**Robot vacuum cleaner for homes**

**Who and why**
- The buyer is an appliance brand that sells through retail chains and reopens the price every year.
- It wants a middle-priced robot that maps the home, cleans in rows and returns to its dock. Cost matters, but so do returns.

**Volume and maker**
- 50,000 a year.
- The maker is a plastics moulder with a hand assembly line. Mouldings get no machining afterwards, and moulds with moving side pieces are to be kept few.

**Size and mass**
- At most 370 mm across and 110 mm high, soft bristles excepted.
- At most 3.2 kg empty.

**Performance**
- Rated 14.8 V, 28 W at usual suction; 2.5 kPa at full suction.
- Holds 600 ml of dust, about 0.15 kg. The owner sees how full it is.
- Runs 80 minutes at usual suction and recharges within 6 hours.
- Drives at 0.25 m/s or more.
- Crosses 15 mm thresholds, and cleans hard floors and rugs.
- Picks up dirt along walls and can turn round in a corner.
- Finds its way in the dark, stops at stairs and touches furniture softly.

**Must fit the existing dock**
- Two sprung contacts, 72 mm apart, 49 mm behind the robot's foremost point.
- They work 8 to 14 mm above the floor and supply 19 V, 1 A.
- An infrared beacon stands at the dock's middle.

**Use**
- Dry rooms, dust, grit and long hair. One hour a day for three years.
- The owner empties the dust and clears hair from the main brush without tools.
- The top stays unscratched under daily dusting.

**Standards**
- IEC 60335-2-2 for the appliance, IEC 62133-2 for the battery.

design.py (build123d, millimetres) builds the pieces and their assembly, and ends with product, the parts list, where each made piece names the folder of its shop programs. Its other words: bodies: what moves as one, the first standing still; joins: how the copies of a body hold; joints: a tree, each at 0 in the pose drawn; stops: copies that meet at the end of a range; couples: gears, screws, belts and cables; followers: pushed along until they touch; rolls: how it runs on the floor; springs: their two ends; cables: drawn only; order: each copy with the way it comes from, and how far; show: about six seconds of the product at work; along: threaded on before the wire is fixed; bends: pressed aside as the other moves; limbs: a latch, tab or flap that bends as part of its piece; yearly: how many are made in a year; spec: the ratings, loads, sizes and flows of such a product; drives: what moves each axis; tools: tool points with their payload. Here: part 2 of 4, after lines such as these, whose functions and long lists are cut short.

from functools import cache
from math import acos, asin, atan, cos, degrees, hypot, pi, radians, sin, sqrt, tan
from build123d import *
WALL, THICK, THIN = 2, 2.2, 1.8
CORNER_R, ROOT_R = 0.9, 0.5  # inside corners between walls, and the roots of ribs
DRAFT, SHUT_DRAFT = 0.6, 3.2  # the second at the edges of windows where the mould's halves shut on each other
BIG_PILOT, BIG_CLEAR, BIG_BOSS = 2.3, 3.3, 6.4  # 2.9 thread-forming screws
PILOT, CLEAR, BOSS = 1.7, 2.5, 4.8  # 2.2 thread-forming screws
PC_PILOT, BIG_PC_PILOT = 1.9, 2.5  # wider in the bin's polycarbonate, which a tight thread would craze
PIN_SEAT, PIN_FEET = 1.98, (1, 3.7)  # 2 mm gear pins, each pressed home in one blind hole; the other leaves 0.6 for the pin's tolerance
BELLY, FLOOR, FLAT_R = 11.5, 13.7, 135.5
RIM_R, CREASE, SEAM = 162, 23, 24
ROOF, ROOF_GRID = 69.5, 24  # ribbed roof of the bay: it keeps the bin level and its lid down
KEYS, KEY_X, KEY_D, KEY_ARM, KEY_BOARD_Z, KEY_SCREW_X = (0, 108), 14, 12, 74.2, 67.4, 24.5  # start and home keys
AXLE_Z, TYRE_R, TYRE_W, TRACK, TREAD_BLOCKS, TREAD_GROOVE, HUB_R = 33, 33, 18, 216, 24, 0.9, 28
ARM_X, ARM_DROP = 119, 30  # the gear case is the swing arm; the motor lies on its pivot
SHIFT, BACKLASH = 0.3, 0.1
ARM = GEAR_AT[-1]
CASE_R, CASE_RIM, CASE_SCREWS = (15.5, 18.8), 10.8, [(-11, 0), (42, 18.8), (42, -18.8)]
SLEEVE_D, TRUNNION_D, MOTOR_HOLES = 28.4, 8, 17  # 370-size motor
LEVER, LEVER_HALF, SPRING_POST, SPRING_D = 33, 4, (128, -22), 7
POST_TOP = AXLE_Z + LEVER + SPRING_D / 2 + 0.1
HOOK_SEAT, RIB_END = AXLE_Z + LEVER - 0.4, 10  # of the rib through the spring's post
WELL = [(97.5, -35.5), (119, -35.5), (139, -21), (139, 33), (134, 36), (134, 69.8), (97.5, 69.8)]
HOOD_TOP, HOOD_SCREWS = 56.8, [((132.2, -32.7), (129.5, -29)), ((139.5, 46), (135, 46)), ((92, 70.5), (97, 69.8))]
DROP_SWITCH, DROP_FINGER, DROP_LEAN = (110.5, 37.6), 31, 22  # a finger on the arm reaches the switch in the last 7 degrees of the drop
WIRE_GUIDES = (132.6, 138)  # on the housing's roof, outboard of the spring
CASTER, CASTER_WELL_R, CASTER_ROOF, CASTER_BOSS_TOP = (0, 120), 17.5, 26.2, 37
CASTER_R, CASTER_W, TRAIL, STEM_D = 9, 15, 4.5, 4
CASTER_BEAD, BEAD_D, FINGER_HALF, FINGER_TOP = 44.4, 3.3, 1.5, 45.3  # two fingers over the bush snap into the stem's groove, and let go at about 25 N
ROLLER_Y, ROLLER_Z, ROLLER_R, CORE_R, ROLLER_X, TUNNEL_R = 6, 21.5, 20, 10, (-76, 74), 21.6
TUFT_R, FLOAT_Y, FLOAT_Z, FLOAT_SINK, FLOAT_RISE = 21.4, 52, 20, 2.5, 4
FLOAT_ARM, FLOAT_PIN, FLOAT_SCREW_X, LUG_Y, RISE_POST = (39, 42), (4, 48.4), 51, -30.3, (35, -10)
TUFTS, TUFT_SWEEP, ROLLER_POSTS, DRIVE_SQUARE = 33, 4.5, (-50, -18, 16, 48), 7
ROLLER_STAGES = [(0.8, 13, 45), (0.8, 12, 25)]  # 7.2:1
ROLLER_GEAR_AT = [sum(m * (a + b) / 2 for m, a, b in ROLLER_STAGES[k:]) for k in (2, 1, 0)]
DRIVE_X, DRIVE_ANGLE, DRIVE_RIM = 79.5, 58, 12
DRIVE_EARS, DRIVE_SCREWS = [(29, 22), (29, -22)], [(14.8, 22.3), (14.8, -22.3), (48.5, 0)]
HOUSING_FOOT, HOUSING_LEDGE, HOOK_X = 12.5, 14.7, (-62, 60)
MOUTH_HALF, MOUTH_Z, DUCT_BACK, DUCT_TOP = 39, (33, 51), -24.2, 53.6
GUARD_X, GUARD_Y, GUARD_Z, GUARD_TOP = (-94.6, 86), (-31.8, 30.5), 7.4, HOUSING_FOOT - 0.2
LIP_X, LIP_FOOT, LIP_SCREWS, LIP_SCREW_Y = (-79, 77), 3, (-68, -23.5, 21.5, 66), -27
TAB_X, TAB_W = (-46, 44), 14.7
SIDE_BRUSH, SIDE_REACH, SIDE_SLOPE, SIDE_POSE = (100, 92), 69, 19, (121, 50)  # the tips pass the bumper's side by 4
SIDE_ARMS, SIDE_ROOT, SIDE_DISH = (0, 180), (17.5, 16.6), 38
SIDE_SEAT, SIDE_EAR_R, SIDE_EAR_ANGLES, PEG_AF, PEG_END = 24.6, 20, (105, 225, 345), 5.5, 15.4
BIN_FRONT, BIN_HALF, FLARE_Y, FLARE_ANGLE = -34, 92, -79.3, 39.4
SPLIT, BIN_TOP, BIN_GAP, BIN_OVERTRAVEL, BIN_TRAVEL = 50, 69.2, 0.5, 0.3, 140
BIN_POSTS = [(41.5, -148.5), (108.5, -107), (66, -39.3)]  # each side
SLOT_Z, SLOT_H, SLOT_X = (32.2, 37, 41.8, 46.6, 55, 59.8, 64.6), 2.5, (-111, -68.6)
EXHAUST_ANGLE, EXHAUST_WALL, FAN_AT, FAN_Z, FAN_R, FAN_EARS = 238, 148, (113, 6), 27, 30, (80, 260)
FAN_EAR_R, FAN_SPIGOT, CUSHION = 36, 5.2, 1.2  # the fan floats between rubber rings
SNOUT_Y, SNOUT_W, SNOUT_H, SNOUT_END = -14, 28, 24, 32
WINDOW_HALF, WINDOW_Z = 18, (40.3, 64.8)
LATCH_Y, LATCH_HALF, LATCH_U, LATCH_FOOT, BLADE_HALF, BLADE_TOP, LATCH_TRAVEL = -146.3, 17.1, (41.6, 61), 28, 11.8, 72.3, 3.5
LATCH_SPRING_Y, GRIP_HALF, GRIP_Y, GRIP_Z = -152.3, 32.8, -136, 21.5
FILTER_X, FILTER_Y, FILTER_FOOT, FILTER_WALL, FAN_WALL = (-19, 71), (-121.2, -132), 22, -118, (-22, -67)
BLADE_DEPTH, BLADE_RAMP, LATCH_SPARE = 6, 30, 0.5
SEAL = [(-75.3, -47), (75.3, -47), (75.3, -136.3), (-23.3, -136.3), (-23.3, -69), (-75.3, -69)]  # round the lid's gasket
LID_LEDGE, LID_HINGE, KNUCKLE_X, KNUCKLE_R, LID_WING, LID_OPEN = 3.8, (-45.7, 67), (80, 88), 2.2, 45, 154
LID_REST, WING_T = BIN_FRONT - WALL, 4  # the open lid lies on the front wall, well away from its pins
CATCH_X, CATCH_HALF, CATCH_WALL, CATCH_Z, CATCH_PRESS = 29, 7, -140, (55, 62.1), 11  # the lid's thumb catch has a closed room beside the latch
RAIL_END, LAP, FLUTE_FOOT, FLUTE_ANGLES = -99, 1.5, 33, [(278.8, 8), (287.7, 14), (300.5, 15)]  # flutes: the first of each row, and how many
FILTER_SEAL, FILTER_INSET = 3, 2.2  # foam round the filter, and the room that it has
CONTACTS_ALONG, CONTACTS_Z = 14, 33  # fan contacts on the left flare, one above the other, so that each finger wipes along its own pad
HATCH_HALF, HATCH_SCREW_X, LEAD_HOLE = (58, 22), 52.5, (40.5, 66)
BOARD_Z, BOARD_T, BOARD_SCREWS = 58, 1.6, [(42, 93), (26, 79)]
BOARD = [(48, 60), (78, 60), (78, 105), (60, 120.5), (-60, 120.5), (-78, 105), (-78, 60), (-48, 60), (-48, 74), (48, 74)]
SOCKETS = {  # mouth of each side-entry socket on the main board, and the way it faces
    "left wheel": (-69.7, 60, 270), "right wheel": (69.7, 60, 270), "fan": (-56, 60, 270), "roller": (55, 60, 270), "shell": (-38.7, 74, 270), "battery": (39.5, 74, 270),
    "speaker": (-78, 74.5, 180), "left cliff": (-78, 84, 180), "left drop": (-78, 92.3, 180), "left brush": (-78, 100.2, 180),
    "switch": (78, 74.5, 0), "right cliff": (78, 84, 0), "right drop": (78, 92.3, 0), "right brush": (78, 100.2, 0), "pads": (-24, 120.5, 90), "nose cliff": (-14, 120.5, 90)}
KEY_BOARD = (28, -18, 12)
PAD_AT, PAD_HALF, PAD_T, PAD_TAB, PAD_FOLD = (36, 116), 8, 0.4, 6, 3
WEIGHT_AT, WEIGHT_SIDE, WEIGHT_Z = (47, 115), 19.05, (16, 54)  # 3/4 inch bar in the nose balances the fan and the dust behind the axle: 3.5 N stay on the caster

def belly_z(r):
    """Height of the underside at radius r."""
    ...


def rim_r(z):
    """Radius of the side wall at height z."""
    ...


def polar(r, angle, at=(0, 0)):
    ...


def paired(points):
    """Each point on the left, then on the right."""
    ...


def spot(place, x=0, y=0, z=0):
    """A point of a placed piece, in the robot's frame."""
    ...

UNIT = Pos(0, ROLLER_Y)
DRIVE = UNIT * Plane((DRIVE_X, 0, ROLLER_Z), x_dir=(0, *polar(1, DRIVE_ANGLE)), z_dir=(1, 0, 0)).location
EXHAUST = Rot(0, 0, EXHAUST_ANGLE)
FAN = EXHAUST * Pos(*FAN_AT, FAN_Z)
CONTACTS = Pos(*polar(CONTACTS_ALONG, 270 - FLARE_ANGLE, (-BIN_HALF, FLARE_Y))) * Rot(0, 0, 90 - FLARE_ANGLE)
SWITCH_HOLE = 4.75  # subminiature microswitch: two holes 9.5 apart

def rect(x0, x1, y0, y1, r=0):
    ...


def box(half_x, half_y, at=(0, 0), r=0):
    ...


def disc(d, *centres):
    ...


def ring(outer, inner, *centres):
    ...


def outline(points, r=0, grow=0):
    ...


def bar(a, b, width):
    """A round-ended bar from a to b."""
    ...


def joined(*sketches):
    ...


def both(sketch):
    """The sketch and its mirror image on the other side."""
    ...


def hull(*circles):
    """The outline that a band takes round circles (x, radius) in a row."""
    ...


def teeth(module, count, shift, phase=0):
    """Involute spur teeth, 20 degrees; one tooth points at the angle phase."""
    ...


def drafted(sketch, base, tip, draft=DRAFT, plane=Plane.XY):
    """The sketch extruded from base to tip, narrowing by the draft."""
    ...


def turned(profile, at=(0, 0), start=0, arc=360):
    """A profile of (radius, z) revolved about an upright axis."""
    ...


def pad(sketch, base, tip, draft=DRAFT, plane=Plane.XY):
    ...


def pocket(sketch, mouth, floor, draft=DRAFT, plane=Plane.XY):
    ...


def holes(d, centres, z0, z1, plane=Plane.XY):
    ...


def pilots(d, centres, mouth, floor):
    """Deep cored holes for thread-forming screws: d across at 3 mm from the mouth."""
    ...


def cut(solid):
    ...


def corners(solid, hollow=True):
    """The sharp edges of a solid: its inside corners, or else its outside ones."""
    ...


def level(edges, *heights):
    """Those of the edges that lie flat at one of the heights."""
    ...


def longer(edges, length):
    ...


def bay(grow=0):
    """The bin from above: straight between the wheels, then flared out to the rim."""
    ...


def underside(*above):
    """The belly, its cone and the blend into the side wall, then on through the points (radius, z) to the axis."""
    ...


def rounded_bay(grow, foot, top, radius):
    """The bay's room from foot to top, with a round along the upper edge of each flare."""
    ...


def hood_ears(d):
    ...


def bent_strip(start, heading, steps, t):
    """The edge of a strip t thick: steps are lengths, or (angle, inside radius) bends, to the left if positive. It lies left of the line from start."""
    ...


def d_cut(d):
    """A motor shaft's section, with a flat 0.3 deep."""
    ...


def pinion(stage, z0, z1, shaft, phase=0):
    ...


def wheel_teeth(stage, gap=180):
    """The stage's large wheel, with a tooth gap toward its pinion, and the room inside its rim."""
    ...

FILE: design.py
@cache
def make_right_wheel_housing():
    roof, lever_x = HOOD_TOP - THIN, ARM_X + CASE_RIM
    arch = lambda r, x0, x1: drafted(disc(2 * r, (0, AXLE_Z)), x0 - 1, x1 + 1, 0, Plane.YZ) & drafted(rect(x0, x1, -45, 45), AXLE_Z, ROOF)
    dropped = ARM - (HOOD_TOP - AXLE_Z) * tan(radians(ARM_DROP)) - LEVER_HALF / cos(radians(ARM_DROP))
    switch_screws = [(DROP_SWITCH[0] + way * SWITCH_HOLE, DROP_SWITCH[1]) for way in (-1, 1)]
    with BuildPart() as hood:
        pad(outline(WELL, 4, WALL), AXLE_Z, HOOD_TOP)
        add(arch(TYRE_R + 3.5, WELL[0][0] - WALL, ARM_X + 1.2))
        pad(hood_ears(7.4), AXLE_Z, AXLE_Z + WALL, 0)
        pocket(outline(WELL, 2), AXLE_Z, roof)
        cut(arch(TYRE_R + 1.7, WELL[0][0], ARM_X - 0.6))
        fillet(corners(hood.part).filter_by_position(Axis.Z, roof - 0.1, ROOF), CORNER_R)
        pocket(rect(lever_x - 4, lever_x + 0.5, dropped - 0.03, ARM + LEVER_HALF + 0.03), HOOD_TOP, roof, 0)  # its ends stop the arm
        # A rib stiffens the roof. Behind the post the spring's hook rests on it; ahead it falls away under the coil, which sinks as the wheel drops
        pad(rect(SPRING_POST[0] - 0.7, SPRING_POST[0] + 0.7, SPRING_POST[1] - 7, RIB_END), HOOD_TOP, HOOK_SEAT)
        slope = outline([(SPRING_POST[1], HOOD_TOP + 4), (RIB_END, HOOD_TOP + 0.8), (RIB_END, POST_TOP), (SPRING_POST[1], POST_TOP)])
        pocket(slope, SPRING_POST[0] - 1, SPRING_POST[0] + 1, 0, Plane.YZ)
        pad(disc(5.2, SPRING_POST), HOOD_TOP, POST_TOP)
        pad(joined(box(0.7, 30, (WIRE_GUIDES[0], 14)), *(box(0.7, 4, (WIRE_GUIDES[1], y)) for y in (-10, 24))), HOOD_TOP, HOOD_TOP + 7.5)
        pad(disc(BOSS, *switch_screws), roof, roof - 6.5)
        fillet(level(corners(hood.part), roof, HOOD_TOP), ROOT_R)
        swing = ARM + (HOOD_TOP - AXLE_Z) * tan(radians(DROP_LEAN - ARM_DROP)), ARM + DROP_FINGER * sin(radians(DROP_LEAN))
        pocket(rect(ARM_X - 0.5, ARM_X + 3.5, swing[0] - 2.7, swing[1] + 2.3), HOOD_TOP, roof, 0)  # for the finger
        holes(SLEEVE_D + 0.3, [(ARM, AXLE_Z)], 94.6, 99, Plane.YZ)
        holes(TRUNNION_D + 0.3, [(ARM, AXLE_Z)], 133, 137, Plane.YZ)
        holes(BIG_CLEAR, [at for at, _ in HOOD_SCREWS], AXLE_Z, AXLE_Z + WALL)
        pilots(BIG_PILOT, [SPRING_POST], POST_TOP, HOOD_TOP)
        pilots(PILOT, switch_screws, HOOD_TOP, roof - 5.5)
    return hood.part


def make_left_wheel_housing():
    with BuildPart() as hood:
        add(make_right_wheel_housing().mirror(Plane.YZ))
    return hood.part


def tube(outer, inner, length, foot=0):
    with BuildPart() as part:
        pad(ring(outer, inner), foot, foot + length, 0)
    return part.part


SPRING_FRONT, SPRING_BACK = ARM - LEVER_HALF, SPRING_POST[1] + 2.55


def make_wheel_spring():
    return tube(SPRING_D, SPRING_D - 1.6, SPRING_FRONT - SPRING_BACK)


# Caster: a fork on a stem, with a trailing roller
FORK_FOOT, FORK_TOP, STEM_HEAD, STEM_GROOVE, STEM_END = 6, 22, (19, 20.2), (CASTER_BEAD - 1.2, CASTER_BEAD + 0.7), CASTER_BEAD + 3
FORK_BORE, FORK_THROAT, FORK_SLIT, FORK_RAMP, CASTER_PIN = 3.2, 2.6, 17, (6, 33), (3, 20)  # the skirt's front rises from so far ahead of the stem, at such an angle, behind the skids


@cache
def caster_fork_blank():
    with BuildPart() as fork:
        add(turned([(0, CASTER_ROOF), (4, CASTER_ROOF), (4.1, FORK_TOP), (15, FORK_TOP), (16.4, FORK_TOP - 1.5), (16.6, FORK_FOOT), (15.1, FORK_FOOT), (14.8, STEM_HEAD[1]), (0, STEM_HEAD[1])]))
        add(drafted(both(rect(CASTER_W / 2 + 0.2, CASTER_W / 2 + 2.3, -20, 20)), FORK_TOP - 1, FORK_FOOT) & drafted(disc(31.4), FORK_FOOT, FORK_TOP - 1.5, 0))
        fillet(corners(fork.part), CORNER_R)
        holes(STEM_D - 0.06, [(0, 0)], STEM_HEAD[1], CASTER_ROOF)
        toe = (FORK_RAMP[0], FORK_FOOT)
        pocket(outline([toe, (20, FORK_FOOT - 1), polar(16, FORK_RAMP[1], toe)]), -20, 20, 0, Plane.YZ)
        # The roller's pin snaps up past a finger in each cheek
        cheeks = lambda y0, y1: both(rect(CASTER_W / 2 - 0.5, CASTER_W / 2 + 3, y0 - TRAIL, y1 - TRAIL))
        pocket(cheeks(-FORK_BORE / 2, FORK_THROAT - FORK_BORE / 2), FORK_FOOT, CASTER_R, 0)
        pocket(cheeks(2.8, 4), FORK_FOOT, FORK_SLIT)
        for side in (-1, 1):
            pocket(outline([(-TRAIL - 2.2, FORK_FOOT), (-TRAIL + 1.8, FORK_FOOT), (-TRAIL - 0.3, FORK_FOOT + 3.5)]), side * CASTER_W / 2, side * (CASTER_W / 2 + 3), 0, Plane.YZ)
    return fork.part


def fork_seat():
    """The pin's seat, and the slit that frees the finger."""
    return disc(FORK_BORE, (-TRAIL, CASTER_R)) + rect(0.6 - TRAIL, FORK_BORE / 2 - 0.05 - TRAIL, CASTER_R, FORK_SLIT)


def make_caster_fork():
    with BuildPart() as fork:
        add(caster_fork_blank())
        pocket(fork_seat(), 20, -11, 0, Plane.YZ)
    return fork.part


def make_caster_roller():
    half = CASTER_W / 2
    with BuildPart() as roller:
        with BuildSketch(Plane.XZ):
            with BuildLine():
                ThreePointArc((7, -half), (CASTER_R, 0), (7, half))
                Polyline((7, half), (5.6, half), (5.5, 1), (3.3, 1), (3.2, half), (1.8, half), (1.455, half - 0.4), (1.455, -half), (3.2, -half), (3.3, -1), (5.5, -1), (5.6, -half), (7, -half))
            make_face()
        revolve(axis=Axis.Z)
    return roller.part


STEM_NECK = BEAD_D - 0.1
STEM = [(0, STEM_HEAD[0]), (3.5, STEM_HEAD[0]), (3.5, STEM_HEAD[1]), (STEM_D / 2, STEM_HEAD[1]), (STEM_D / 2, STEM_END - 1.2), (STEM_D / 2 - 0.6, STEM_END), (0, STEM_END)]


def make_caster_stem():
    """The chassis's fingers snap into the groove."""
    with BuildPart() as stem:
        add(turned(STEM))
        pocket(ring(STEM_D + 1, STEM_NECK), *STEM_GROOVE, 0)
    return stem.part


def tunnel(r):
    """An arch round the roller, whose sides lean by one degree."""
    y, z = polar(r, 1, (0, ROLLER_Z))
    foot = y + (z - HOUSING_FOOT) * tan(radians(1))
    with BuildSketch() as sketch:
        with BuildLine():
            ThreePointArc((y, z), (0, ROLLER_Z + r), (-y, z))
            Polyline((-y, z), (-foot, HOUSING_FOOT), (foot, HOUSING_FOOT), (y, z))
        make_face()
    return sketch.sketch


def mouth(grow=0):
    return rect(-MOUTH_HALF - grow, MOUTH_HALF + grow, MOUTH_Z[0] - grow, MOUTH_Z[1] + grow, 3 + grow)


DRIVE_FIXINGS = [spot(UNIT.inverse() * DRIVE, *at)[1:] for at in DRIVE_EARS]
CAP_X, CAP_HALF, TAB_HALF = (-87, -78.5), 7, 10.5


def at_tabs(half, y0, y1, places=TAB_X):
    return joined(*(rect(x - half, x + half, y0, y1) for x in places))


@cache
def roller_housing_blank():
    top, end, stem, hinge_y = DUCT_TOP, DRIVE_X - 3.8, (-85, -83), FLOAT_Y - ROLLER_Y
    ends = lambda x0, x1: drafted(rect(x0, x1, -50, 60), HOUSING_FOOT, 65)
    duct = lambda half, back, front, roof: (
        drafted(outline([(-half, HOUSING_FOOT), (half, HOUSING_FOOT), (half - 0.3, 26), (half - 30, roof), (30 - half, roof), (0.3 - half, 26)]), -10, 30, 0, Plane.XZ)
        & drafted(outline([(back, HOUSING_FOOT), (front + 0.5, HOUSING_FOOT), (front, roof - 12), (front - 11, roof), (back + 0.45, roof)]), -80, 80, 0, Plane.YZ))
    with BuildPart() as room:
        add(drafted(tunnel(TUNNEL_R), -100, 100, 0, Plane.YZ) & ends(-92.2, end))
        add(duct(71, DUCT_BACK + WALL, 1, top - WALL))
        pocket(rect(*stem, -30, 30) + rect(-93, CAP_X[0] - 0.2, -1, 1), 45, HOUSING_FOOT)  # seat and end stop of the bearing cap
        pad(rect(stem[0] - 1, stem[1] + 1, -CAP_HALF - 0.25, CAP_HALF + 0.25), HOUSING_FOOT, ROLLER_Z + CAP_HALF + 0.1)
    with BuildPart() as housing:
        add(drafted(tunnel(TUNNEL_R + THIN), -100, DRIVE_X, 0, Plane.YZ) & ends(-94, 90))
        add(duct(73, DUCT_BACK, 3, top))
        flange = outline([(-20, 30), (-8.5, 61.5), (0.8, 61.5), (2.6, 47), (9, 38.5), (37.5, 38.5), (38, HOUSING_LEDGE), (24.5, HOUSING_LEDGE), (24.4, HOUSING_FOOT), (20, HOUSING_FOOT)])
        add(drafted(flange, end - 1, DRIVE_X, 0, Plane.YZ) & ends(end, 90))
        for (y, z), foot in zip(DRIVE_FIXINGS, (ROLLER_Z + TUNNEL_R, HOUSING_LEDGE)):  # ribs that take the gear case's screws
            pad(rect(end - 1.8, end + 2, y - 2.5, y + 2.5), foot, z + 2.6)
        # Trailing arms with their pins
        arm = outline([(15, HOUSING_FOOT), (24.4, HOUSING_FOOT), (24.6, 15), (36, FLOAT_Z), (hinge_y + 1.9, FLOAT_Z), (hinge_y + 1.8, FLOAT_Z + 3.5), (15, 34)])
        add(drafted(both(rect(*FLOAT_ARM, 0, 50)), HOUSING_FOOT, 35) & drafted(arm, -50, 50, 0, Plane.YZ))
        for side in (-1, 1):
            pad(disc(FLOAT_PIN[0], (hinge_y, FLOAT_Z)), side * (FLOAT_ARM[0] - 0.5), side * FLOAT_PIN[1], 0, Plane.YZ)
        # Ledges for the guard's hooks and loops for its tabs; the loops' tails are lugs that land on the chassis floor
        pad(joined(at_tabs(6.5, 22, 26.2, HOOK_X), at_tabs(TAB_HALF + 2.8, -32.6, -23) - at_tabs(TAB_HALF + 0.6, -30.2, -20)), HOUSING_FOOT, HOUSING_LEDGE, 0)
        lug = FLOOR + (FLOAT_Y - LUG_Y) * sin(radians(FLOAT_SINK))
        tail = outline([(-23, HOUSING_FOOT + 1), (-32.6, HOUSING_FOOT + 1), (-32.6, lug), (LUG_Y - ROLLER_Y, lug), (LUG_Y - ROLLER_Y + 0.05, lug + 2.5), (-23, lug + 6)])
        add(drafted(at_tabs(1, -40, -20, (TAB_X[0] - TAB_HALF - 1.7, TAB_X[1] + TAB_HALF + 1.7)), HOUSING_FOOT, 30) & drafted(tail, -70, 70, 0, Plane.YZ))
        cut(room.part)
        pocket(tunnel(12.7), end - 1, DRIVE_X, 0, Plane.YZ)
        fillet(longer(corners(housing.part), 15).filter_by(lambda edge: edge.center().Y > DUCT_BACK + 3), ROOT_R)
    return housing.part


def make_roller_housing():
    with BuildPart() as housing:
        add(roller_housing_blank())
        pocket(mouth(), 26, 21, 0, Plane.XZ)
        holes(PILOT, DRIVE_FIXINGS, DRIVE_X, DRIVE_X - 6, Plane.YZ)
    return housing.part


BOOT_Y, BOOT_T, BOOT_FOLD = ROLLER_Y + DUCT_BACK + 0.3, 0.7, 3
BOOT_LENGTH = BOOT_Y - BIN_FRONT - 2.7
BOOT_INSIDE = [(0, 0), (1, 0), (6.2, BOOT_FOLD), (BOOT_LENGTH - 2.2, 0), (BOOT_LENGTH, 0)]


def boot_room(steps):
    """Steps of (distance, growth) round the mouth, joined by slopes."""
    with BuildPart() as room:
        for ends in zip(steps, steps[1:]):
            (tip, small), (base, large) = sorted(ends, key=lambda end: end[1])
            pad(mouth(large), base, tip, degrees(atan((large - small) / abs(tip - base))))
    return room.part


@cache
def duct_boot_blank():
    with BuildPart() as blank:
        add(boot_room([(z, grow + 1.16 * BOOT_T) for z, grow in BOOT_INSIDE]))
        pad(mouth(2.6), 0, 1, 0)
        pad(mouth(4.6), BOOT_LENGTH - 1.2, BOOT_LENGTH, 0)
    return blank.part


def make_duct_boot():
    """A bellows along z, of Shore A 40: one flange is glued to the floating housing and one to the bay's wall."""
    with BuildPart() as boot:
        add(duct_boot_blank())
        cut(boot_room(BOOT_INSIDE))
    return boot.part


def make_duct_gasket():
    """Soft polyurethane foam, 4 kPa at a quarter's squeeze: it lies on the bin with 4 N."""
    return sheet(mouth(2.4) - mouth(-1.6), 4)


def drive_outline(inset=0):
    return hull(*zip(ROLLER_GEAR_AT, (12.9 - inset, 21 - inset, 14 - inset)))


@cache
def make_roller_gear_case():
    _, pin, motor = ROLLER_GEAR_AT
    with BuildPart() as case:
        pad(joined(drive_outline(), disc(5.4, *DRIVE_SCREWS[:2])), 0, DRIVE_RIM)
        pad(joined(*(bar(at, (at[0] - 2, at[1] * 0.7), 7) for at in DRIVE_EARS)), 0, WALL, 0)
        pocket(drive_outline(THIN) - bar(DRIVE_SCREWS[2], (54, 0), BOSS), DRIVE_RIM, WALL)
        pad(disc(24.8), 0, -3.2)
        cut(turned([(0, -3.2), (9.7, -3.2), (9.7, -WALL), (10.47, -WALL), (10.47, 1.7), (10.8, WALL), (0, WALL)]))  # 6801 seat
        pad(disc(5, (pin, 0)), WALL, 3.4, 0)
        holes(PIN_SEAT, [(pin, 0)], 3.4, 0.9)
        holes(10.2, [(motor, 0)], 0, WALL)  # 385-size motor: two M2.5 holes 16 apart
        holes(2.7, [(motor, way * 8) for way in (-1, 1)], 0, WALL)
        holes(CLEAR, DRIVE_EARS, 0, WALL)
        pilots(PILOT, DRIVE_SCREWS, DRIVE_RIM, WALL)
    return case.part


def make_roller_gear_cover():
    with BuildPart() as cover:
        pad(joined(drive_outline(0.1), disc(5.2, *DRIVE_SCREWS[:2])), DRIVE_RIM, DRIVE_RIM + 1.5, 0)
        pad(disc(5, (ROLLER_GEAR_AT[1], 0)), DRIVE_RIM + 1, DRIVE_RIM + 2.5, 0)
        pad(disc(4.6, (ROLLER_GEAR_AT[1], 0)), DRIVE_RIM, DRIVE_RIM - 1.2, 0)
        holes(2.04, [(ROLLER_GEAR_AT[1], 0)], DRIVE_RIM - 1.2, DRIVE_RIM + 1.5)
        holes(CLEAR, DRIVE_SCREWS, DRIVE_RIM, DRIVE_RIM + 1.5)
    return cover.part


def make_roller_pinion():
    return pinion(ROLLER_STAGES[0], 7.4, 11.6, 2.3, 180)


def make_roller_idler():
    outside, inside = wheel_teeth(ROLLER_STAGES[0], 0)
    with BuildPart() as gear:
        pad(outside, 8, 11.6, 0)
        pocket(disc(inside), 11.6, 9.9, 0)
        pad(disc(5), 9.9, 10.55, 0)
        pad(teeth(ROLLER_STAGES[1][0], ROLLER_STAGES[1][1], SHIFT), 3.5, 8, 0)
        holes(2.12, [(0, 0)], 3.5, 12)
    return gear.part


def make_roller_socket():
    """The last gear: its hub runs in the 6801 bearing and takes the roller's square."""
    with BuildPart() as gear:
        pad(wheel_teeth(ROLLER_STAGES[1], 0)[0], 3.6, 7.6, 0)
        add(turned([(0, -2.5), (5.7, -2.5), (6.02, -2.2), (6.02, 3), (6.8, 3), (6.8, 3.6), (0, 3.6)]))
        pocket(box(DRIVE_SQUARE / 2 + 0.2, DRIVE_SQUARE / 2 + 0.2, r=0.5), -2.5, 5.5)
    return gear.part


def chevron(half, ends=0):
    """The V that a row of tufts follows, from above."""
    x0, x1 = ROLLER_X[0] + 3.4 - ends, ROLLER_X[1] - 3.4 + ends
    line = [(x0, TUFT_SWEEP), ((x0 + x1) / 2, -TUFT_SWEEP), (x1, TUFT_SWEEP)]
    return outline([*((x, y - half) for x, y in line), *((x, y + half) for x, y in line[::-1])])


BLADE_X, BLADE_T, GROOVE_Z, ROLLER_PEGS = (-64, 70), 1, 5.6, [(-68.8, 5.5), (75, 1.7)]


@cache
def make_roller_half():
    """Two of these, welded face to face, shut in the blades and the idle pin."""
    x0, x1 = ROLLER_X
    barrel = lambda r, a, b: drafted(disc(2 * r), a - 1, b + 1, 0, Plane.YZ) & drafted(rect(a, b, -15, 15), 0, 15)
    with BuildPart() as room:
        add(barrel(CORE_R - THIN, x0 + 2.4, x1 - WALL))
        pocket(chevron(3.3, 3), CORE_R, GROOVE_Z - THIN)
        pocket(rect(-70.3, -67.3, -12, 12) + disc(4, *((x, 0) for x in ROLLER_POSTS)), CORE_R, 0)
    with BuildPart() as half:
        add(barrel(CORE_R, x0, x1))
        cut(room.part)
        square = DRIVE_SQUARE / 2
        add(drafted(outline([(x1 - 1, -square), (x1 + 6, -square), (x1 + 10.8, 0.7 - square), (x1 + 10.8, square - 0.7), (x1 + 6, square), (x1 - 1, square)]), 0, square)
            & drafted(outline([(x1 - 2, 0), (x1 + 12, 0), (x1 + 12, square - 0.84), (x1 + 6, square), (x1 - 2, square)]), -5, 5, 0, Plane.XZ))
        pocket(chevron(1.7), CORE_R + 0.5, GROOVE_Z)
        pocket(rect(BLADE_X[0] - 0.2, BLADE_X[1] + 0.2, 6, 12) + rect(BLADE_X[0] - 0.2, BLADE_X[1] + 0.2, -12, -6), 0, BLADE_T / 2 - 0.05, 0)
        pad(disc(1.4, *ROLLER_PEGS), 0, -1.4, 0)  # these locate the other half for the ultrasonic weld
        holes(1.45, [(x, -y) for x, y in ROLLER_PEGS], 0, 1.6)
        holes(3.97, [(0, 0)], x0 - 1, CAP_X[0] + 18.5, Plane.YZ)
    return half.part


def make_roller_blades():
    with BuildPart() as sheet:
        pad(rect(*BLADE_X, -ROLLER_R, ROLLER_R, 1), -BLADE_T / 2, BLADE_T / 2, 0)
        holes(4.2, [(x, 0) for x in ROLLER_POSTS], -1, 1)
    return sheet.part


@cache
def make_bristle_strip():
    x0, x1 = ROLLER_X[0] + 5, ROLLER_X[1] - 5
    with BuildPart() as strip:
        pad(chevron(1.6, -0.15), GROOVE_Z, CORE_R + 0.3, 0)
        tufts = []
        for k in range(TUFTS):
            y = TUFT_SWEEP * (4 * abs(k / (TUFTS - 1) - 0.5) - 1) * 0.97
            root = Vector(x0 + (x1 - x0) * k / (TUFTS - 1), y, 9.2)
            tufts.append(Solid.make_cone(0.9, 1.1, TUFT_R - hypot(y, root.Z), Plane(root, z_dir=(0, y, root.Z))))
        add(tufts)
    return strip.part


def make_bearing_cap():
    length = CAP_X[1] - CAP_X[0]
    with BuildPart() as cap:
        pad(box(CAP_HALF + 0.04, CAP_HALF + 0.04, r=4), length, 0)
        cut(turned([(0, 1.7), (3.6, 1.7), (3.6, 2.5), (4.48, 2.5), (4.48, 6.5), (5.2, 6.5), (5.2, length), (0, length)]))  # 684 seat, then the felt ring
    return cap.part


def make_felt_ring():
    return tube(10.48, 4, 2)


LIP_Y, LIP_SEAT, LIP_ROOM = (-30, -18.6), 10.4, 0.85


def lip_flange(front, hole):
    notches = joined(*(rect(x - TAB_HALF - 0.7, x + TAB_HALF + 0.7, -35, -24.3, 0.5) for x in TAB_X))
    return rect(*LIP_X, LIP_Y[0], front) - notches - disc(hole, *((x, LIP_SCREW_Y) for x in LIP_SCREWS))


@cache
def make_brush_guard():
    top, plate, barb, front = GUARD_TOP, GUARD_Z + WALL, HOUSING_LEDGE + 0.1, GUARD_Y[1]
    screws, opening = [(x, LIP_SCREW_Y) for x in LIP_SCREWS], (ROLLER_X[0] - 1, ROLLER_X[1] + 0.7)
    with BuildPart() as guard:
        pad(rect(*GUARD_X, *GUARD_Y, 4), top, GUARD_Z, 7)
        pocket(outline([(20, GUARD_Z - 0.5), (front + 1, GUARD_Z - 0.5), (front + 1, top + 0.2)]), -100, 100, 0, Plane.YZ)  # ramp at the front, up to the belly
        pad(rect(GUARD_X[0] + 4, GUARD_X[1] - 4, front - 2, front - 0.3), top, top + 1.3, 0)
        pocket(rect(GUARD_X[0] + 2.2, GUARD_X[1] - 2.2, -17, 19.4), top, plate, 0)
        pad(disc(BOSS, *screws), top, top + 4.8)
        pad(box(3, 1, (sum(CAP_X) / 2, 0)), plate, ROLLER_Z - CAP_HALF - 0.1)  # holds the bearing cap up
        pocket(rect(*opening, -19.6, 19.4), top, GUARD_Z - 1)
        pocket(rect(DRIVE_X - 3.4, 90, -10.5, 11.5), top, GUARD_Z - 1)
        pocket(rect(LIP_X[0] - 0.3, LIP_X[1] + 0.3, LIP_Y[0] - 0.2, LIP_Y[1] + 0.2), GUARD_Z, LIP_SEAT, 0)
        holes(4.8, screws, GUARD_Z, LIP_SEAT)
        pad(disc(3.8, *screws), LIP_SEAT, LIP_SEAT - LIP_ROOM, 0)  # the strip tightens onto these
        pilots(PILOT, screws, LIP_SEAT - LIP_ROOM, top + 3.7)
        # Pinch tabs: U springs whose barbs lie on the housing's loops
        pocket(at_tabs(TAB_HALF + 1.2, -34, -26.1), GUARD_Z - 1, top)
        pad(at_tabs(TAB_HALF, -30, -24.7), barb, 24.4)
        pad(at_tabs(TAB_HALF, -26.3, -24.7), barb, LIP_SEAT + 0.5, 0)
        pocket(at_tabs(TAB_HALF + 1, -28.7, -26.1), GUARD_Z - 1, 23.1)
        for x in TAB_X:
            for way in (-1, 1):
                pad(outline([(-29.5, barb), (-31, barb), (-31, barb + 0.5), (-29.5, barb + 3.2)]), x + way * (TAB_W / 2 + 0.3), x + way * (TAB_HALF - 0.3), 0, Plane.YZ)
            pad(outline([(-30, barb), (-30.05, 10.6), (-28.75, 10.6), (-28.7, barb)]), x - TAB_W / 2, x + TAB_W / 2, 0, Plane.YZ)
        pad(at_tabs(TAB_W / 2, -32.4, -28.75), 10.6, 8.2, 12)
        # Low hooks at the front, on which the guard swings down
        pad(at_tabs(5, 24.4, 28.3, HOOK_X), top, barb + THIN)
        pocket(at_tabs(5.5, 24, 26.7, HOOK_X), GUARD_Z, barb)
    return guard.part


def make_guard_lip():
    with BuildPart() as lip:
        pad(lip_flange(LIP_Y[1], 4), LIP_SEAT, LIP_SEAT - 1, 0)
        pad(rect(*LIP_X, LIP_Y[1] - 1.2, LIP_Y[1]), LIP_SEAT - 1, LIP_FOOT, 1)
    return lip.part


def make_lip_strip():
    with BuildPart() as strip:
        pad(lip_flange(-21, CLEAR), 0, 0.5, 0)
    return strip.part


# Side brushes
def tuft_z(r):
    return SIDE_ROOT[1] - (r - SIDE_ROOT[0]) * tan(radians(SIDE_SLOPE))


def tuft(split):
    """As the floor bends it: straight, its tip would reach 2 lower."""
    root, knee = SIDE_ROOT[0], SIDE_ROOT[0] + (SIDE_ROOT[1] - 1) / tan(radians(SIDE_SLOPE))
    plan = outline([(root, -1.2), (25, -1.2), (SIDE_REACH, -4.2), (SIDE_REACH, 4.2), (25, 1.2), (root, 1.2)])
    if split:
        plan -= joined(*(outline([(27, 0.3 * k), (SIDE_REACH + 1, k - 0.35), (SIDE_REACH + 1, k + 0.35)]) for k in (-2.7, -0.9, 0.9, 2.7)))
    side = outline([(17, tuft_z(17) - 1), (knee, 0), (SIDE_REACH + 1, 0), (SIDE_REACH + 1, 1.2), (knee, 2), (17, tuft_z(17) + 1)])
    return drafted(plan, -1, 20, 0) & drafted(side, -5, 5, 0, Plane.XZ)


def make_bristle_tuft():
    return tuft(True)


@cache
def side_brush_blank():
    arm = outline([(7, 15.2), (15.5, 15.2), (23, tuft_z(23) - 2.1), (23, tuft_z(23) + 2.1), (16.5, 19), (7, 19)])
    with BuildPart() as hub:
        add(turned([(0, 13), (6.5, 13), (9.5, 15.2), (9.3, 19.3), (7.7, 19.3), (7.6, 16.9), (5, 16.9), (4.8, 22.6), (0, 22.6)]))
        add([Rot(0, 0, angle) * (drafted(arm, -3, 3, 0, Plane.XZ) & drafted(rect(8.2, 25, -2.5, 2.5), 12, 20)) for angle in SIDE_ARMS])
        pocket(joined(*(Rot(0, 0, angle) * rect(9.6, 15.6, -1, 1) for angle in SIDE_ARMS)), 19.3, 16.7, 0)
        pocket(box(PEG_AF / 2 + 0.1, PEG_AF / 2 + 0.1), 22.6, PEG_END)
        holes(8.6, [(0, 0)], 13, PEG_END)  # the washer tightens onto the peg's end
    return hub.part


def make_side_brush():
    with BuildPart() as hub:
        add(side_brush_blank())
        cut([Rot(0, 0, angle) * tuft(False) for angle in SIDE_ARMS])
    return hub.part

# Bin. Air comes in at the front, leaves its dust, passes the filters into the room behind them, and the fan blows it out through the slots.
def bin_walls(thick):
    """Partitions that both halves have: round the fan, across to the filter, before the slots, and round the latch and the lid's catch."""
    half, (wall_x, wall_y) = thick / 2, FAN_WALL
    fan_room = lambda grow: rect(-140, wall_x + grow, -200, wall_y + grow, 6 + grow)
    exhaust = EXHAUST * rect(EXHAUST_WALL - half, EXHAUST_WALL + half, -36, 44)
    latch = rect(-LATCH_HALF - 0.2 - thick, LATCH_HALF + 0.2 + thick, -170, LATCH_Y + 0.2 + thick) - rect(-LATCH_HALF - 0.2, LATCH_HALF + 0.2, -171, LATCH_Y + 0.2)
    post_x, post_y = BIN_POSTS[0]
    catch_room = lambda grow: rect(LATCH_HALF + 0.2 + half - grow, post_x + grow, -200, CATCH_WALL + grow, 1.5 + grow)
    return joined((fan_room(half) - fan_room(-half)) & rect(-100, 0, FILTER_WALL, 0), rect(wall_x - half, 120, FILTER_WALL - half, FILTER_WALL + half),
                  exhaust, latch, (catch_room(half) - catch_room(-half)) & rect(0, 50, post_y, 0))


def filter_cheeks():
    return joined(*(rect(x - 0.1 * way, x - 2.1 * way, FILTER_Y[1] - 2.7, FILTER_WALL) for x, way in zip(FILTER_X, (1, -1))))


def post_webs(width):
    return both(joined(bar(BIN_POSTS[1], polar(6, FLARE_ANGLE, BIN_POSTS[1]), width), bar(BIN_POSTS[2], (BIN_POSTS[2][0], BIN_FRONT), width)))


def rear_webs(width):
    return both(bar(BIN_POSTS[0], [1.1 * v for v in BIN_POSTS[0]], width))


def slot_cutters(heights):
    slots = joined(*(bar((SLOT_X[0] + SLOT_H / 2, z), (SLOT_X[1] - SLOT_H / 2, z), SLOT_H) for z in heights))
    return drafted(slots, RIM_R, 100, 0, Plane.XZ) - drafted(disc(314.4), BELLY, BIN_TOP, 0)


def slot_frame():
    """The shallow field in which the lower slots lie."""
    skin = turned([(rim_r(z) + out, z) for z, out in ((SEAM, -0.3), (SEAM, 5), (SPLIT, 5), (SPLIT, -0.3))], start=215, arc=40)
    return skin & drafted(rect(SLOT_X[0] - 1.3, SLOT_X[1] + 0.8, SLOT_Z[0] - 3.6, SPLIT - LAP - 0.2, 0.5), RIM_R, 100, 0, Plane.XZ)


def lap(play=0, corner=0):
    """The inner half of the outer wall at the seam, where the top reaches into the tub."""
    inside = lambda flat, curved: bay(-flat) & disc(2 * (rim_r(SPLIT) - curved))
    with BuildSketch() as room:
        add(inside(THIN + 3 * play, 1.6 + 3 * play))
        if corner:
            fillet(room.vertices().group_by(Axis.Y)[-1] + room.vertices().sort_by(lambda vertex: abs(vertex.X))[-2:], corner)
    return inside(0.85 - play, 0.85 - play) - room.sketch


def flutes():
    """Fine grooves inside the wall at the right, which run out downward."""
    wall = rim_r(SPLIT) - 1.6
    head, foot = Vector(wall - 0.3, 0, SPLIT), Vector(wall - 0.9, 0, FLUTE_FOOT - 3)
    cutter = Solid.make_cylinder(0.6, (head - foot).length, Plane(foot, z_dir=head - foot))
    return [Rot(0, 0, start + 0.72 * k) * cutter for start, count in FLUTE_ANGLES for k in range(count)]


def seam_gaskets():
    """Over the partitions between dust and clean air: left of the filter, and right of it."""
    wall_x, wall_y = FAN_WALL
    fan_room = lambda grow: rect(-140, wall_x + grow, -200, wall_y + grow, 6 + grow)
    left = (fan_room(1.6) - fan_room(-1.6)) & rect(THIN + 0.1 - BIN_HALF, 0, FILTER_WALL, 0)
    return (joined(left, rect(wall_x - 1.6, FILTER_X[0] - 0.1, FILTER_Y[0] - 5, FILTER_WALL + 1.6)),
            joined(rect(FILTER_X[1] + 0.1, FILTER_X[1] + 3.3, FILTER_Y[0] - 5, FILTER_WALL), rect(FILTER_X[1] + 0.1, 104.6, FILTER_WALL - 1.6, FILTER_WALL + 1.6)))


def make_long_seam_gasket():
    return sheet(seam_gaskets()[0], 1.5)


def make_short_seam_gasket():
    return sheet(seam_gaskets()[1], 1.5)


def latch_window():
    with BuildSketch() as window:
        side = [(WINDOW_HALF - 0.2, WINDOW_Z[0]), (WINDOW_HALF, SPLIT), (WINDOW_HALF - 0.2, WINDOW_Z[1])]
        Polygon(*side, *((-x, z) for x, z in side[::-1]), align=None)
        fillet(window.vertices().group_by(Axis.Y)[0] + window.vertices().group_by(Axis.Y)[-1], 2)
    return drafted(window.sketch, 170, 156.2, 0, Plane.XZ)


def tub_notches():
    """In the outer wall: for the inlet, and for the contacts."""
    return [drafted(box(MOUTH_HALF - 1.8, 2.6, (0, BIN_FRONT - 1)), SPLIT, MOUTH_Z[0] + 1.5, SHUT_DRAFT), drafted(CONTACTS * box(8, 2.6, (0, -1)), SPLIT, CONTACTS_Z, SHUT_DRAFT)]


TUB_FLOOR, FAN_SEAT, FAN_CLAMP = BELLY + THIN, FAN_Z - CUSHION, FAN_Z + WALL + CUSHION
FAN_SCREWS = [spot(FAN, *polar(FAN_EAR_R, angle))[:2] for angle in FAN_EARS]


@cache
def bin_tub_blank():
    posts, inner_r, root = paired(BIN_POSTS), rim_r(SPLIT) - 1.6, BELLY + 1
    grip = lambda grow: rect(-GRIP_HALF - grow, GRIP_HALF + grow, -180, GRIP_Y + grow, 9 + grow)
    rails = lambda grow: both(rect(BIN_HALF - 4.4 - grow, 110, RAIL_END - 0.5 - grow, 0))
    guides = joined(filter_cheeks(), *(rect(x - way, x + 5.5 * way, FILTER_Y[1] - 2.7, FILTER_Y[1] - 0.1) for x, way in zip(FILTER_X, (1, -1))))
    with BuildPart() as room:
        add(drafted(bay(-THIN), SPLIT, BELLY) & turned([(0, TUB_FLOOR), (FLAT_R - 0.4, TUB_FLOOR), (inner_r - 0.3, belly_z(inner_r - 0.3) + WALL), (inner_r, SPLIT), (0, SPLIT)]))
        pocket(rails(THIN), root, FLOOR + THIN, 0)
        pocket(joined(bin_walls(THICK), guides, both(disc(8.8, *BIN_POSTS)), post_webs(4), rear_webs(8)), root, SPLIT)
        chambers = room.solids().sort_by(SortBy.VOLUME)[-3:]  # of the exhaust, the fan and the dust
        fillet([edge for chamber in chambers for edge in corners(chamber, False) if edge.center().Z < SPLIT - 1], CORNER_R)
        pocket(grip(THIN), root, GRIP_Z + THIN)
        pocket(joined(rect(FILTER_X[0] - 1, FILTER_X[1] + 1, FILTER_Y[0] - 4, FILTER_Y[0] - 2), *(rect(x - 0.8, x + 0.8, FILTER_Y[0] - 3, FILTER_WALL) for x in (FILTER_X[0] + 15, FILTER_X[1] - 15))), root, FILTER_FOOT)
        latch_room, fan_room = (min(room.solids(), key=lambda solid: solid.distance_to(point)) for point in ((0, LATCH_SPRING_Y, SPLIT), (*FAN_SCREWS[0], SPLIT)))
        fillet([edge for edge in corners(latch_room, False) + longer(corners(fan_room, False), 20) if edge.center().Z < SPLIT - 1], ROOT_R)
        pocket(disc(8, *FAN_SCREWS), root, FAN_SEAT)
        pocket(both(rect(10, 11.4, LATCH_Y - 4, LATCH_Y + 1)), GRIP_Z, LATCH_FOOT - LATCH_TRAVEL)  # stops of the latch
        pocket(both(rect(LATCH_HALF - 2.6, LATCH_HALF + 1, LATCH_Y - THIN - 1.7, LATCH_Y - THIN - 0.1)), GRIP_Z, LATCH_U[0] - LATCH_TRAVEL - 0.3)  # and its guides
        pocket(disc(4.2, (0, LATCH_SPRING_Y)), GRIP_Z, GRIP_Z + THIN + 2.5)
        pocket(both(rect(4.4, 5.6, -170, LATCH_SPRING_Y)), GRIP_Z, GRIP_Z + THIN + 2.5)
    with BuildPart() as tub:
        add(drafted(bay(), SPLIT, BELLY) & underside((rim_r(SPLIT), SPLIT), (0, SPLIT)))
        cut(room.part)
        pocket(lap(0.05, CORNER_R), SPLIT, SPLIT - LAP - 0.1, 0)
        cut(flutes())
        pocket(grip(0), BELLY, GRIP_Z)
        fillet(level(corners(tub.part), GRIP_Z), ROOT_R)
        pocket(rails(0), BELLY, FLOOR - 0.15, 0)
        pocket(disc(5.5, *posts), BELLY, SPLIT - 3)
        holes(BOSS + 0.3, posts, SPLIT - 1.2, SPLIT)
        holes(CLEAR, posts, SPLIT - 3, SPLIT)
        pad(disc(FAN_SPIGOT, *FAN_SCREWS), FAN_SEAT, FAN_CLAMP)  # the screws tighten onto these
        pocket(disc(3.04, *FAN_SCREWS), FAN_CLAMP, FAN_SEAT)
        pilots(BIG_PC_PILOT, FAN_SCREWS, FAN_SEAT, TUB_FLOOR + 1)
        # Notches, open to the seam: inlet and contacts, filter window, fan outlet, latch
        cut(tub_notches())
        pocket(rect(FILTER_X[0] + 2.5, FILTER_X[1] - 2.5, FILTER_WALL - 2, FILTER_WALL + 2), SPLIT, FILTER_FOOT + 2.5)
        pocket(EXHAUST * box(2, SNOUT_W / 2 - 2, (EXHAUST_WALL, FAN_AT[1] + SNOUT_Y)), SPLIT, FAN_Z + 2)
        cut(latch_window())
    return tub.part


@cache
def make_bin_tub():
    with BuildPart() as tub:
        add(bin_tub_blank())
        cut(slot_cutters([z for z in SLOT_Z if z < SPLIT]))
        cut(slot_frame())
    return tub.part


LID_UNDER = BIN_TOP - THIN
LID_SEAT, LID_GASKET, CATCH_BRIDGE = LID_UNDER - 3, 4, CATCH_WALL - 6.9
LID_PIN, LID_PIN_SEAT, LID_PIN_BORE = (2, 12), 2.05, 2.2  # bonded into the top, as a press fit would craze it; the knuckles turn on them


def lid_plan(grow, front):
    """The plate over the gasket, and its wings out to the knuckles."""
    return joined(outline(SEAL, 2 + grow, grow), rect(-KNUCKLE_X[1] - grow, KNUCKLE_X[1] + grow, LID_HINGE[0] - LID_WING - grow, front))


def catch_strip(grow, y0, y1):
    return rect(CATCH_X - CATCH_HALF - grow, CATCH_X + CATCH_HALF + grow, y0, y1)


@cache
def bin_top_blank():
    posts = paired(BIN_POSTS)
    notches = joined(box(MOUTH_HALF - 1.8, 3, (0, BIN_FRONT - 1)), CONTACTS * box(9.2, 3, (0, -1)), box(WINDOW_HALF + 0.2, 10, (0, -RIM_R)))
    with BuildPart() as room:
        add(drafted(bay(-THIN), SPLIT, BIN_TOP) & turned([(0, SPLIT), (rim_r(SPLIT) - 1.6, SPLIT), (rim_r(LID_UNDER) - THIN, LID_UNDER), (0, LID_UNDER)]))
        fillet([edge for edge in corners(room.part, False) if edge.center().Z > SPLIT + 1], CORNER_R)
        pocket(joined(lid_plan(2.1, BIN_FRONT), rect(-95, 95, FLARE_Y - WALL, BIN_FRONT)), BIN_TOP, LID_SEAT - THIN)
        pocket(rect(LATCH_HALF + 1, BIN_POSTS[0][0], -170, SEAL[2][1]), BIN_TOP, CATCH_Z[1] + 0.05)
        pocket(joined(bin_walls(1.8) - rect(FILTER_X[0] + 2.5, FILTER_X[1] - 2.5, FILTER_WALL - 2, FILTER_WALL + 2), filter_cheeks(), disc(BOSS + 0.5, *posts), post_webs(WALL), rear_webs(THIN)), BIN_TOP, SPLIT)
        fillet(level(longer(corners(room.part, False), 40), LID_UNDER, LID_SEAT - THIN), CORNER_R)
        fillet([edge for edge in longer(corners(room.part, False), 17) if edge.center().Z > SPLIT + 1 and not CATCH_WALL - WALL < edge.center().Y < FILTER_WALL], ROOT_R)
        pocket(both(rect(BLADE_HALF + 1.4, BLADE_HALF + 3, LATCH_Y - 5, LATCH_Y + 1)), BIN_TOP, LATCH_U[1] + 0.05)  # the latch rises against these
    with BuildPart() as top:
        add(rounded_bay(0, SPLIT, BIN_TOP, 1.6) & turned([(0, SPLIT), (rim_r(SPLIT), SPLIT), (rim_r(BIN_TOP - 0.5), BIN_TOP - 0.5), (rim_r(BIN_TOP) - 0.5, BIN_TOP), (0, BIN_TOP)]))
        cut(room.part)
        pad(disc(BOSS, *posts), SPLIT, SPLIT - 1.2, 0)
        pad(lap() - notches, SPLIT, SPLIT - LAP, 0)
        pocket(joined(*seam_gaskets(), rect(FILTER_X[0] - 1, FILTER_X[1] + 1, FILTER_WALL - 1.6, FILTER_WALL + 1.6)), SPLIT, SPLIT + 1, 0)
        pilots(PC_PILOT, paired(BIN_POSTS[:2]), SPLIT - 1.2, LID_SEAT + 1.5)
        pilots(PC_PILOT, paired(BIN_POSTS[2:]), SPLIT - 1.2, LID_SEAT - THIN)  # the front pair ends under the lid's trough
        pocket(lid_plan(0.35, LID_REST), BIN_TOP, LID_SEAT)
        fillet(level(corners(top.part), LID_SEAT), ROOT_R)
        pocket(outline(SEAL, 1, -LID_LEDGE), LID_SEAT, LID_SEAT - THIN - 0.1, 0)
        # The lid's tongue lands here; behind it the catch's slot, and a scoop for the thumb over the bridge that the catch hooks under
        pocket(catch_strip(0.4, CATCH_WALL - 2, SEAL[2][1]), BIN_TOP, LID_UNDER, 0)
        pocket(rect(CATCH_X - CATCH_HALF - 1.5, CATCH_X + CATCH_HALF + 1.5, -152.9, CATCH_WALL - 0.9, 1.5), BIN_TOP, CATCH_Z[1] + 1.9)
        pocket(catch_strip(0.4, CATCH_BRIDGE, CATCH_WALL - 1), CATCH_Z[1] + WALL, CATCH_Z[1], 0)
        pocket(rect(-BLADE_HALF - 0.3, BLADE_HALF + 0.3, LATCH_Y - BLADE_DEPTH - 0.25, LATCH_Y + 0.2), LID_UNDER - 0.1, BIN_TOP, 0)
        cut(latch_window())
    return top.part


@cache
def make_bin_top():
    with BuildPart() as top:
        add(bin_top_blank())
        for side in (-1, 1):
            holes(LID_PIN_SEAT, [LID_HINGE], side * 95, side * KNUCKLE_X[1], Plane.YZ)
        cut(slot_cutters([z for z in SLOT_Z if z > SPLIT]))
    return top.part


@cache
def bin_lid_blank():
    (hinge_y, hinge_z), (foot, barb), y = LID_HINGE, CATCH_Z, CATCH_WALL
    vee = outline([(y - 1.3, BIN_TOP), (y - 1.3, LID_UNDER), (y - 1.5, foot), (y - 5.5, foot), (y - 6.2, barb - 3.4), (y - 6.5, barb), (y - 6.4, BIN_TOP),
                   (y - 5.3, BIN_TOP), (y - 4.6, foot + 1.3), (y - 2.8, foot + 1.3), (y - 2.6, BIN_TOP)])
    with BuildPart() as lid:
        pad(joined(lid_plan(0, hinge_y), catch_strip(0, y - 1.3, SEAL[2][1])), LID_UNDER, BIN_TOP, 0)
        pocket(outline([(hinge_y, BIN_TOP - 0.7), (hinge_y, BIN_TOP), (hinge_y - 2.6, BIN_TOP)]), -KNUCKLE_X[0], KNUCKLE_X[0], 0, Plane.YZ)  # leads in under the bay's roof
        for side in (-1, 1):
            pad(disc(2 * KNUCKLE_R, LID_HINGE) + rect(hinge_y - KNUCKLE_R, hinge_y, hinge_z, BIN_TOP), side * KNUCKLE_X[0], side * KNUCKLE_X[1], 0, Plane.YZ)
        pad(joined(*(box(69.5, 0.8, (0, rib)) for rib in (-54, -60)), *(rect(x - 0.8, x + 0.8, -112, -54) for x in (-15, CATCH_X, 67)), rect(-15, 67, -112, -110.4)), LID_UNDER, LID_UNDER - 9)
        fillet(corners(lid.part).filter_by_position(Axis.X, -SEAL[1][0] + 4, SEAL[1][0] - 4).filter_by_position(Axis.Y, FILTER_WALL, -50).filter_by_position(Axis.Z, 0, LID_UNDER + 0.1), ROOT_R)
        pad(both(rect(SEAL[1][0] + 0.7, KNUCKLE_X[1] - 0.3, hinge_y - LID_WING + 0.3, hinge_y - 1.5)), LID_UNDER, BIN_TOP - WING_T)  # the wings bear a push against the open stop
        # The catch is a V spring: barbs at its sides, square to the line from its root, and between them a lip to press and lift by
        add(drafted(vee, 0, 50, 0, Plane.YZ) & drafted(catch_strip(0, y - 10, y), BIN_TOP, foot))
        for way in (-1, 1):
            pad(outline([(y - 6.2, barb - 3.4), (CATCH_BRIDGE - 0.9, barb - 0.6), (CATCH_BRIDGE - 0.9, barb - 0.28), (CATCH_BRIDGE, barb), (y - 6, barb)]), CATCH_X + way * 3.5, CATCH_X + way * (CATCH_HALF - 0.5), 0, Plane.YZ)
        pad(outline([(y - 6.5, barb), (y - 6.65, LID_UNDER), (y - 8.3, BIN_TOP - 1), (y - 8.3, BIN_TOP), (y - 6, BIN_TOP)]), CATCH_X - 3, CATCH_X + 3, 0, Plane.YZ)
    return lid.part


def make_bin_lid():
    with BuildPart() as lid:
        add(bin_lid_blank())
        for side in (-1, 1):
            holes(LID_PIN_BORE, [LID_HINGE], side * 95, side * (KNUCKLE_X[0] - 1), Plane.YZ)
    return lid.part


# The bin's gaskets are of soft skinned polyurethane foam, 4 kPa at a quarter's squeeze: 8 N on the whole lid
def make_lid_gasket():
    return sheet(outline(SEAL, 1.8, -0.2) - outline(SEAL, 1, 0.3 - LID_LEDGE), LID_GASKET)


@cache
def make_latch():
    """Along z rearward from its back. A thumb presses the ledge down; the bay's roof rides over the ramp."""
    low, high = LATCH_U
    with BuildPart() as latch:
        pad(rect(-LATCH_HALF, LATCH_HALF, LATCH_FOOT, high, 0.8) + rect(-BLADE_HALF, BLADE_HALF, high - 1, high + 3.5), 0, THIN, 0)
        pad((rect(-LATCH_HALF + 0.05, LATCH_HALF - 0.05, low, 90, 4) - rect(2.7 - LATCH_HALF, LATCH_HALF - 2.7, low + 2.1, 91, 1.5)) & rect(-20, 20, 0, high - 0.05), THIN, 10.4)
        pad(both(rect(3.2, 4.6, low - 5, low + 1)), THIN, 8.5)  # keep the spring
        crest = (BLADE_TOP - BIN_TOP) / tan(radians(BLADE_RAMP))
        add(drafted(rect(-BLADE_HALF, BLADE_HALF, high + 3, BLADE_TOP + 1), 0, BLADE_DEPTH)
            & drafted(outline([(high, 0), (BIN_TOP, 0), (BLADE_TOP, crest), (BLADE_TOP - 0.02, BLADE_DEPTH + 1), (high, BLADE_DEPTH + 1)]), -15, 15, 0, Plane.YZ))
        pocket(both(rect(0.8, BLADE_HALF - 1.6, high + 4.6, BIN_TOP - 1.1)), 0, BLADE_DEPTH - THIN)
    return latch.part


LATCH_SPRING_FOOT = GRIP_Z + THIN


def make_latch_spring():
    return tube(5.6, 4.6, LATCH_U[0] - LATCH_SPRING_FOOT)


FLAP_HALF, FLAP_Z = MOUTH_HALF + 1, (MOUTH_Z[0] - 1.5, SPLIT + 8)


def sheet(sketch, thickness):
    with BuildPart() as part:
        pad(sketch, 0, thickness, 0)
    return part.part


def make_inlet_flap():
    return sheet(rect(-FLAP_HALF, FLAP_HALF, *FLAP_Z, 2), 0.5)


def make_fan_gasket():
    return sheet(box(SNOUT_W / 2 + 2, SNOUT_H / 2 + 2, r=1) - box(SNOUT_W / 2 - 2, SNOUT_H / 2 - 2, r=1), 3)


def make_exhaust_foam():
    return sheet(box(24, 18.5, r=2), 4)


def make_fan_cushion():
    return tube(FAN_SPIGOT + 6, FAN_SPIGOT, 1.5)


HEPA_HALF, HEPA_HEIGHT = (FILTER_X[1] - FILTER_X[0]) / 2 + 0.2 - FILTER_INSET, LID_UNDER - FILTER_FOOT - 2 * FILTER_INSET


def make_filter_gasket():  # squeezed by the cheeks, the floor rib and the lid
    return sheet(box(HEPA_HALF + FILTER_SEAL, HEPA_HEIGHT / 2 + FILTER_SEAL, r=1) - box(HEPA_HALF, HEPA_HEIGHT / 2), 5)


def make_hepa_filter():
    """Pleats stand upright in a frame."""
    half, depth, height, pleats = HEPA_HALF, FILTER_Y[0] - FILTER_Y[1], HEPA_HEIGHT, 26
    folds = [(1 - half + (2 * half - 2) * k / (2 * pleats), -1.9 - (depth - 2.9) * (k % 2)) for k in range(2 * pleats + 1)]
    with BuildPart() as hepa:
        pad(rect(-half, half, -depth, 0), 0, height, 0)
        pocket(rect(1.5 - half, half - 1.5, 1.5, height - 1.5), -1, depth + 1, 0, Plane.XZ)
        pad(outline([*((x, y - 0.3) for x, y in folds), *((x, y + 0.7) for x, y in folds[::-1])]), 1, height - 1, 0)
    return hepa.part


def make_pre_filter():
    """Its rim is pressed into the HEPA filter's frame: the two go in and out as one."""
    half, height = (FILTER_X[1] - FILTER_X[0]) / 2 - 0.1, LID_UNDER - 0.1 - FILTER_FOOT
    with BuildPart() as screen:
        pad(rect(-half, half, 0, WALL, CORNER_R), 0, height, 0)
        pocket(joined(*(box(half / 3 - 1.5, height / 2 - 2.5, (k * (2 * half / 3 - 0.7), height / 2), 1) for k in (-1, 0, 1))), -WALL, -0.2, 0, Plane.XZ)
        rim = lambda inset: box(HEPA_HALF - inset, HEPA_HEIGHT / 2 - inset, (0, FILTER_INSET + HEPA_HEIGHT / 2))
        pad(rim(1.47) - rim(2.4), 0, 1.1, 0, Plane.XZ)
    return screen.part


# Weights, hatch and pads
def make_counterweight():
    return sheet(box(WEIGHT_SIDE / 2, WEIGHT_SIDE / 2, r=1), WEIGHT_Z[1] - WEIGHT_Z[0])


def make_battery_hatch():
    screws = paired([(HATCH_SCREW_X, 0)])
    with BuildPart() as hatch:
        pad(box(*HATCH_HALF, r=3.8), BELLY, FLOOR, 0)
        pad(disc(9, *screws), FLOOR, 16.4, 0)
        holes(6.2, screws, BELLY, 14.4)
        holes(BIG_CLEAR, screws, BELLY, 16.4)
    return hatch.part


def charging_pad(folded):
    """z = 0 is the chassis's underside. The tabs go up through slots and are folded over the floor."""
    wall = FLOOR - BELLY
    tab = [wall - 2 * PAD_T, (90, PAD_T), PAD_FOLD] if folded else [wall - 2 * PAD_T + pi / 2 * 1.5 * PAD_T + PAD_FOLD]
    with BuildPart() as plate:
        pad(box(PAD_HALF - 0.6, PAD_HALF + 1, r=1), -PAD_T, 0, 0)
        pad(both(Pos(0, -PAD_T) * bent_strip((0, 0), 0, [PAD_HALF], PAD_T) + bent_strip((PAD_HALF, -PAD_T), 0, [(90, PAD_T), *tab], PAD_T)), -PAD_TAB / 2, PAD_TAB / 2, 0, Plane.XZ)
    return plate.part


def make_charging_pad():
    return charging_pad(True)


# Boards
def make_main_board():
    peg = polar(-5.2, SOCKETS["battery"][2], SOCKETS["battery"])  # of the Micro-Fit 3.0 socket
    return sheet(outline(BOARD, 1.5) - disc(2.7, *paired(BOARD_SCREWS)) - disc(3, peg), BOARD_T)


def make_key_board():
    return sheet(rect(-KEY_BOARD[0], KEY_BOARD[0], *KEY_BOARD[1:], 1.5) - disc(2.7, *paired([(KEY_SCREW_X, 0)])), BOARD_T)


@cache
def make_screw(d, length, tapping=True):
    """Pan head with a cross recess: thread-forming, or ISO 7045."""
    head, high = {2.2: (4.2, 1.83), 2.9: (5.5, 2.41), 2.5: (5, 2.1), 3: (5.6, 2.4)}[d]
    tip, point = (0.1 * d, 0.8 * d) if tapping else (0.38 * d, 0.12 * d)
    with BuildPart() as screw:
        add(turned([(0, -length), (tip, -length), (d / 2, point - length), (d / 2, 0), (head / 2, 0), (head / 2, 0.5 * high), (0.32 * head, high), (0, high)]))
        pocket(joined(box(0.25 * head, 0.3), box(0.3, 0.25 * head)), high, 0.4 * high, 0)
    return screw.part


@cache
def make_pin(d, length):
    return turned([(0, 0), (d / 2 - 0.2, 0), (d / 2, 0.2), (d / 2, length - 0.2), (d / 2 - 0.2, length), (0, length)])


def make_clip(groove, outside):
    return sheet(ring(outside, groove) - rect(0, outside, -0.42 * groove, 0.42 * groove), 0.6)


def make_race(bore, outside, width, inner):
    middle = bore + 0.317 * (outside - bore)
    return tube(middle, bore, width) if inner else tube(outside, middle + 0.4, width)


def can_motor(d, length, boss, shaft, fixings, thread):
    """A brushed motor behind its face at z = 0: can, end cap with two tags, and tapped holes."""
    with BuildPart() as motor:
        add(turned([(0, 1.6), (boss / 2, 1.6), (boss / 2, 0), (d / 2 - 0.8, 0), (d / 2, -0.8), (d / 2, -length), (3.5, -length), (3.5, -length - 1.6), (0, -length - 1.6)]))
        pad(joined(*(box(1.4, 0.25, (0, way * (d / 2 - 3.5))) for way in (-1, 1))), -length, -length - 3.5, 0)
        holes(shaft + 0.1, [(0, 0)], 2, -length - 2)
        holes(thread, [(0, way * fixings / 2) for way in (-1, 1)], 0, -3.5)
    return motor.part


WHEEL_MOTOR, ROLLER_MOTOR = (24.4, 30.8), (27.7, 38)


def make_wheel_motor():
    """370 size, with a Hall board and its socket on the tags."""
    d, length = WHEEL_MOTOR
    with BuildPart() as motor:
        add(can_motor(d, length, 6.4, 2, MOTOR_HOLES, 3))
        pad(ring(d - 1, 5), -length - 1.5, -length - 3, 0)
        pad(rect(-11.2, -8.2, -4, 4), -length - 3, -length - 7.5, 0)
    return motor.part


def make_wheel_rotor():
    """The shaft with the encoder's magnet disc."""
    back = -WHEEL_MOTOR[1] - 3.6
    with BuildPart() as rotor:
        add(turned([(0, 2.3), (1, 2.3), (1, back), (7, back), (7, back - 2.5), (0, back - 2.5)]))
        pad(d_cut(2), 2.3, 6.2, 0)
    return rotor.part


def make_roller_motor():
    return can_motor(*ROLLER_MOTOR, 10, 2.3, 16, 2.5)


def make_roller_rotor():
    with BuildPart() as rotor:
        pad(disc(2.3), -ROLLER_MOTOR[1] - 2, 7.4, 0)
        pad(d_cut(2.3), 7.4, 11.7, 0)
    return rotor.part


SIDE_MOTOR_TOP = SIDE_SEAT + 30
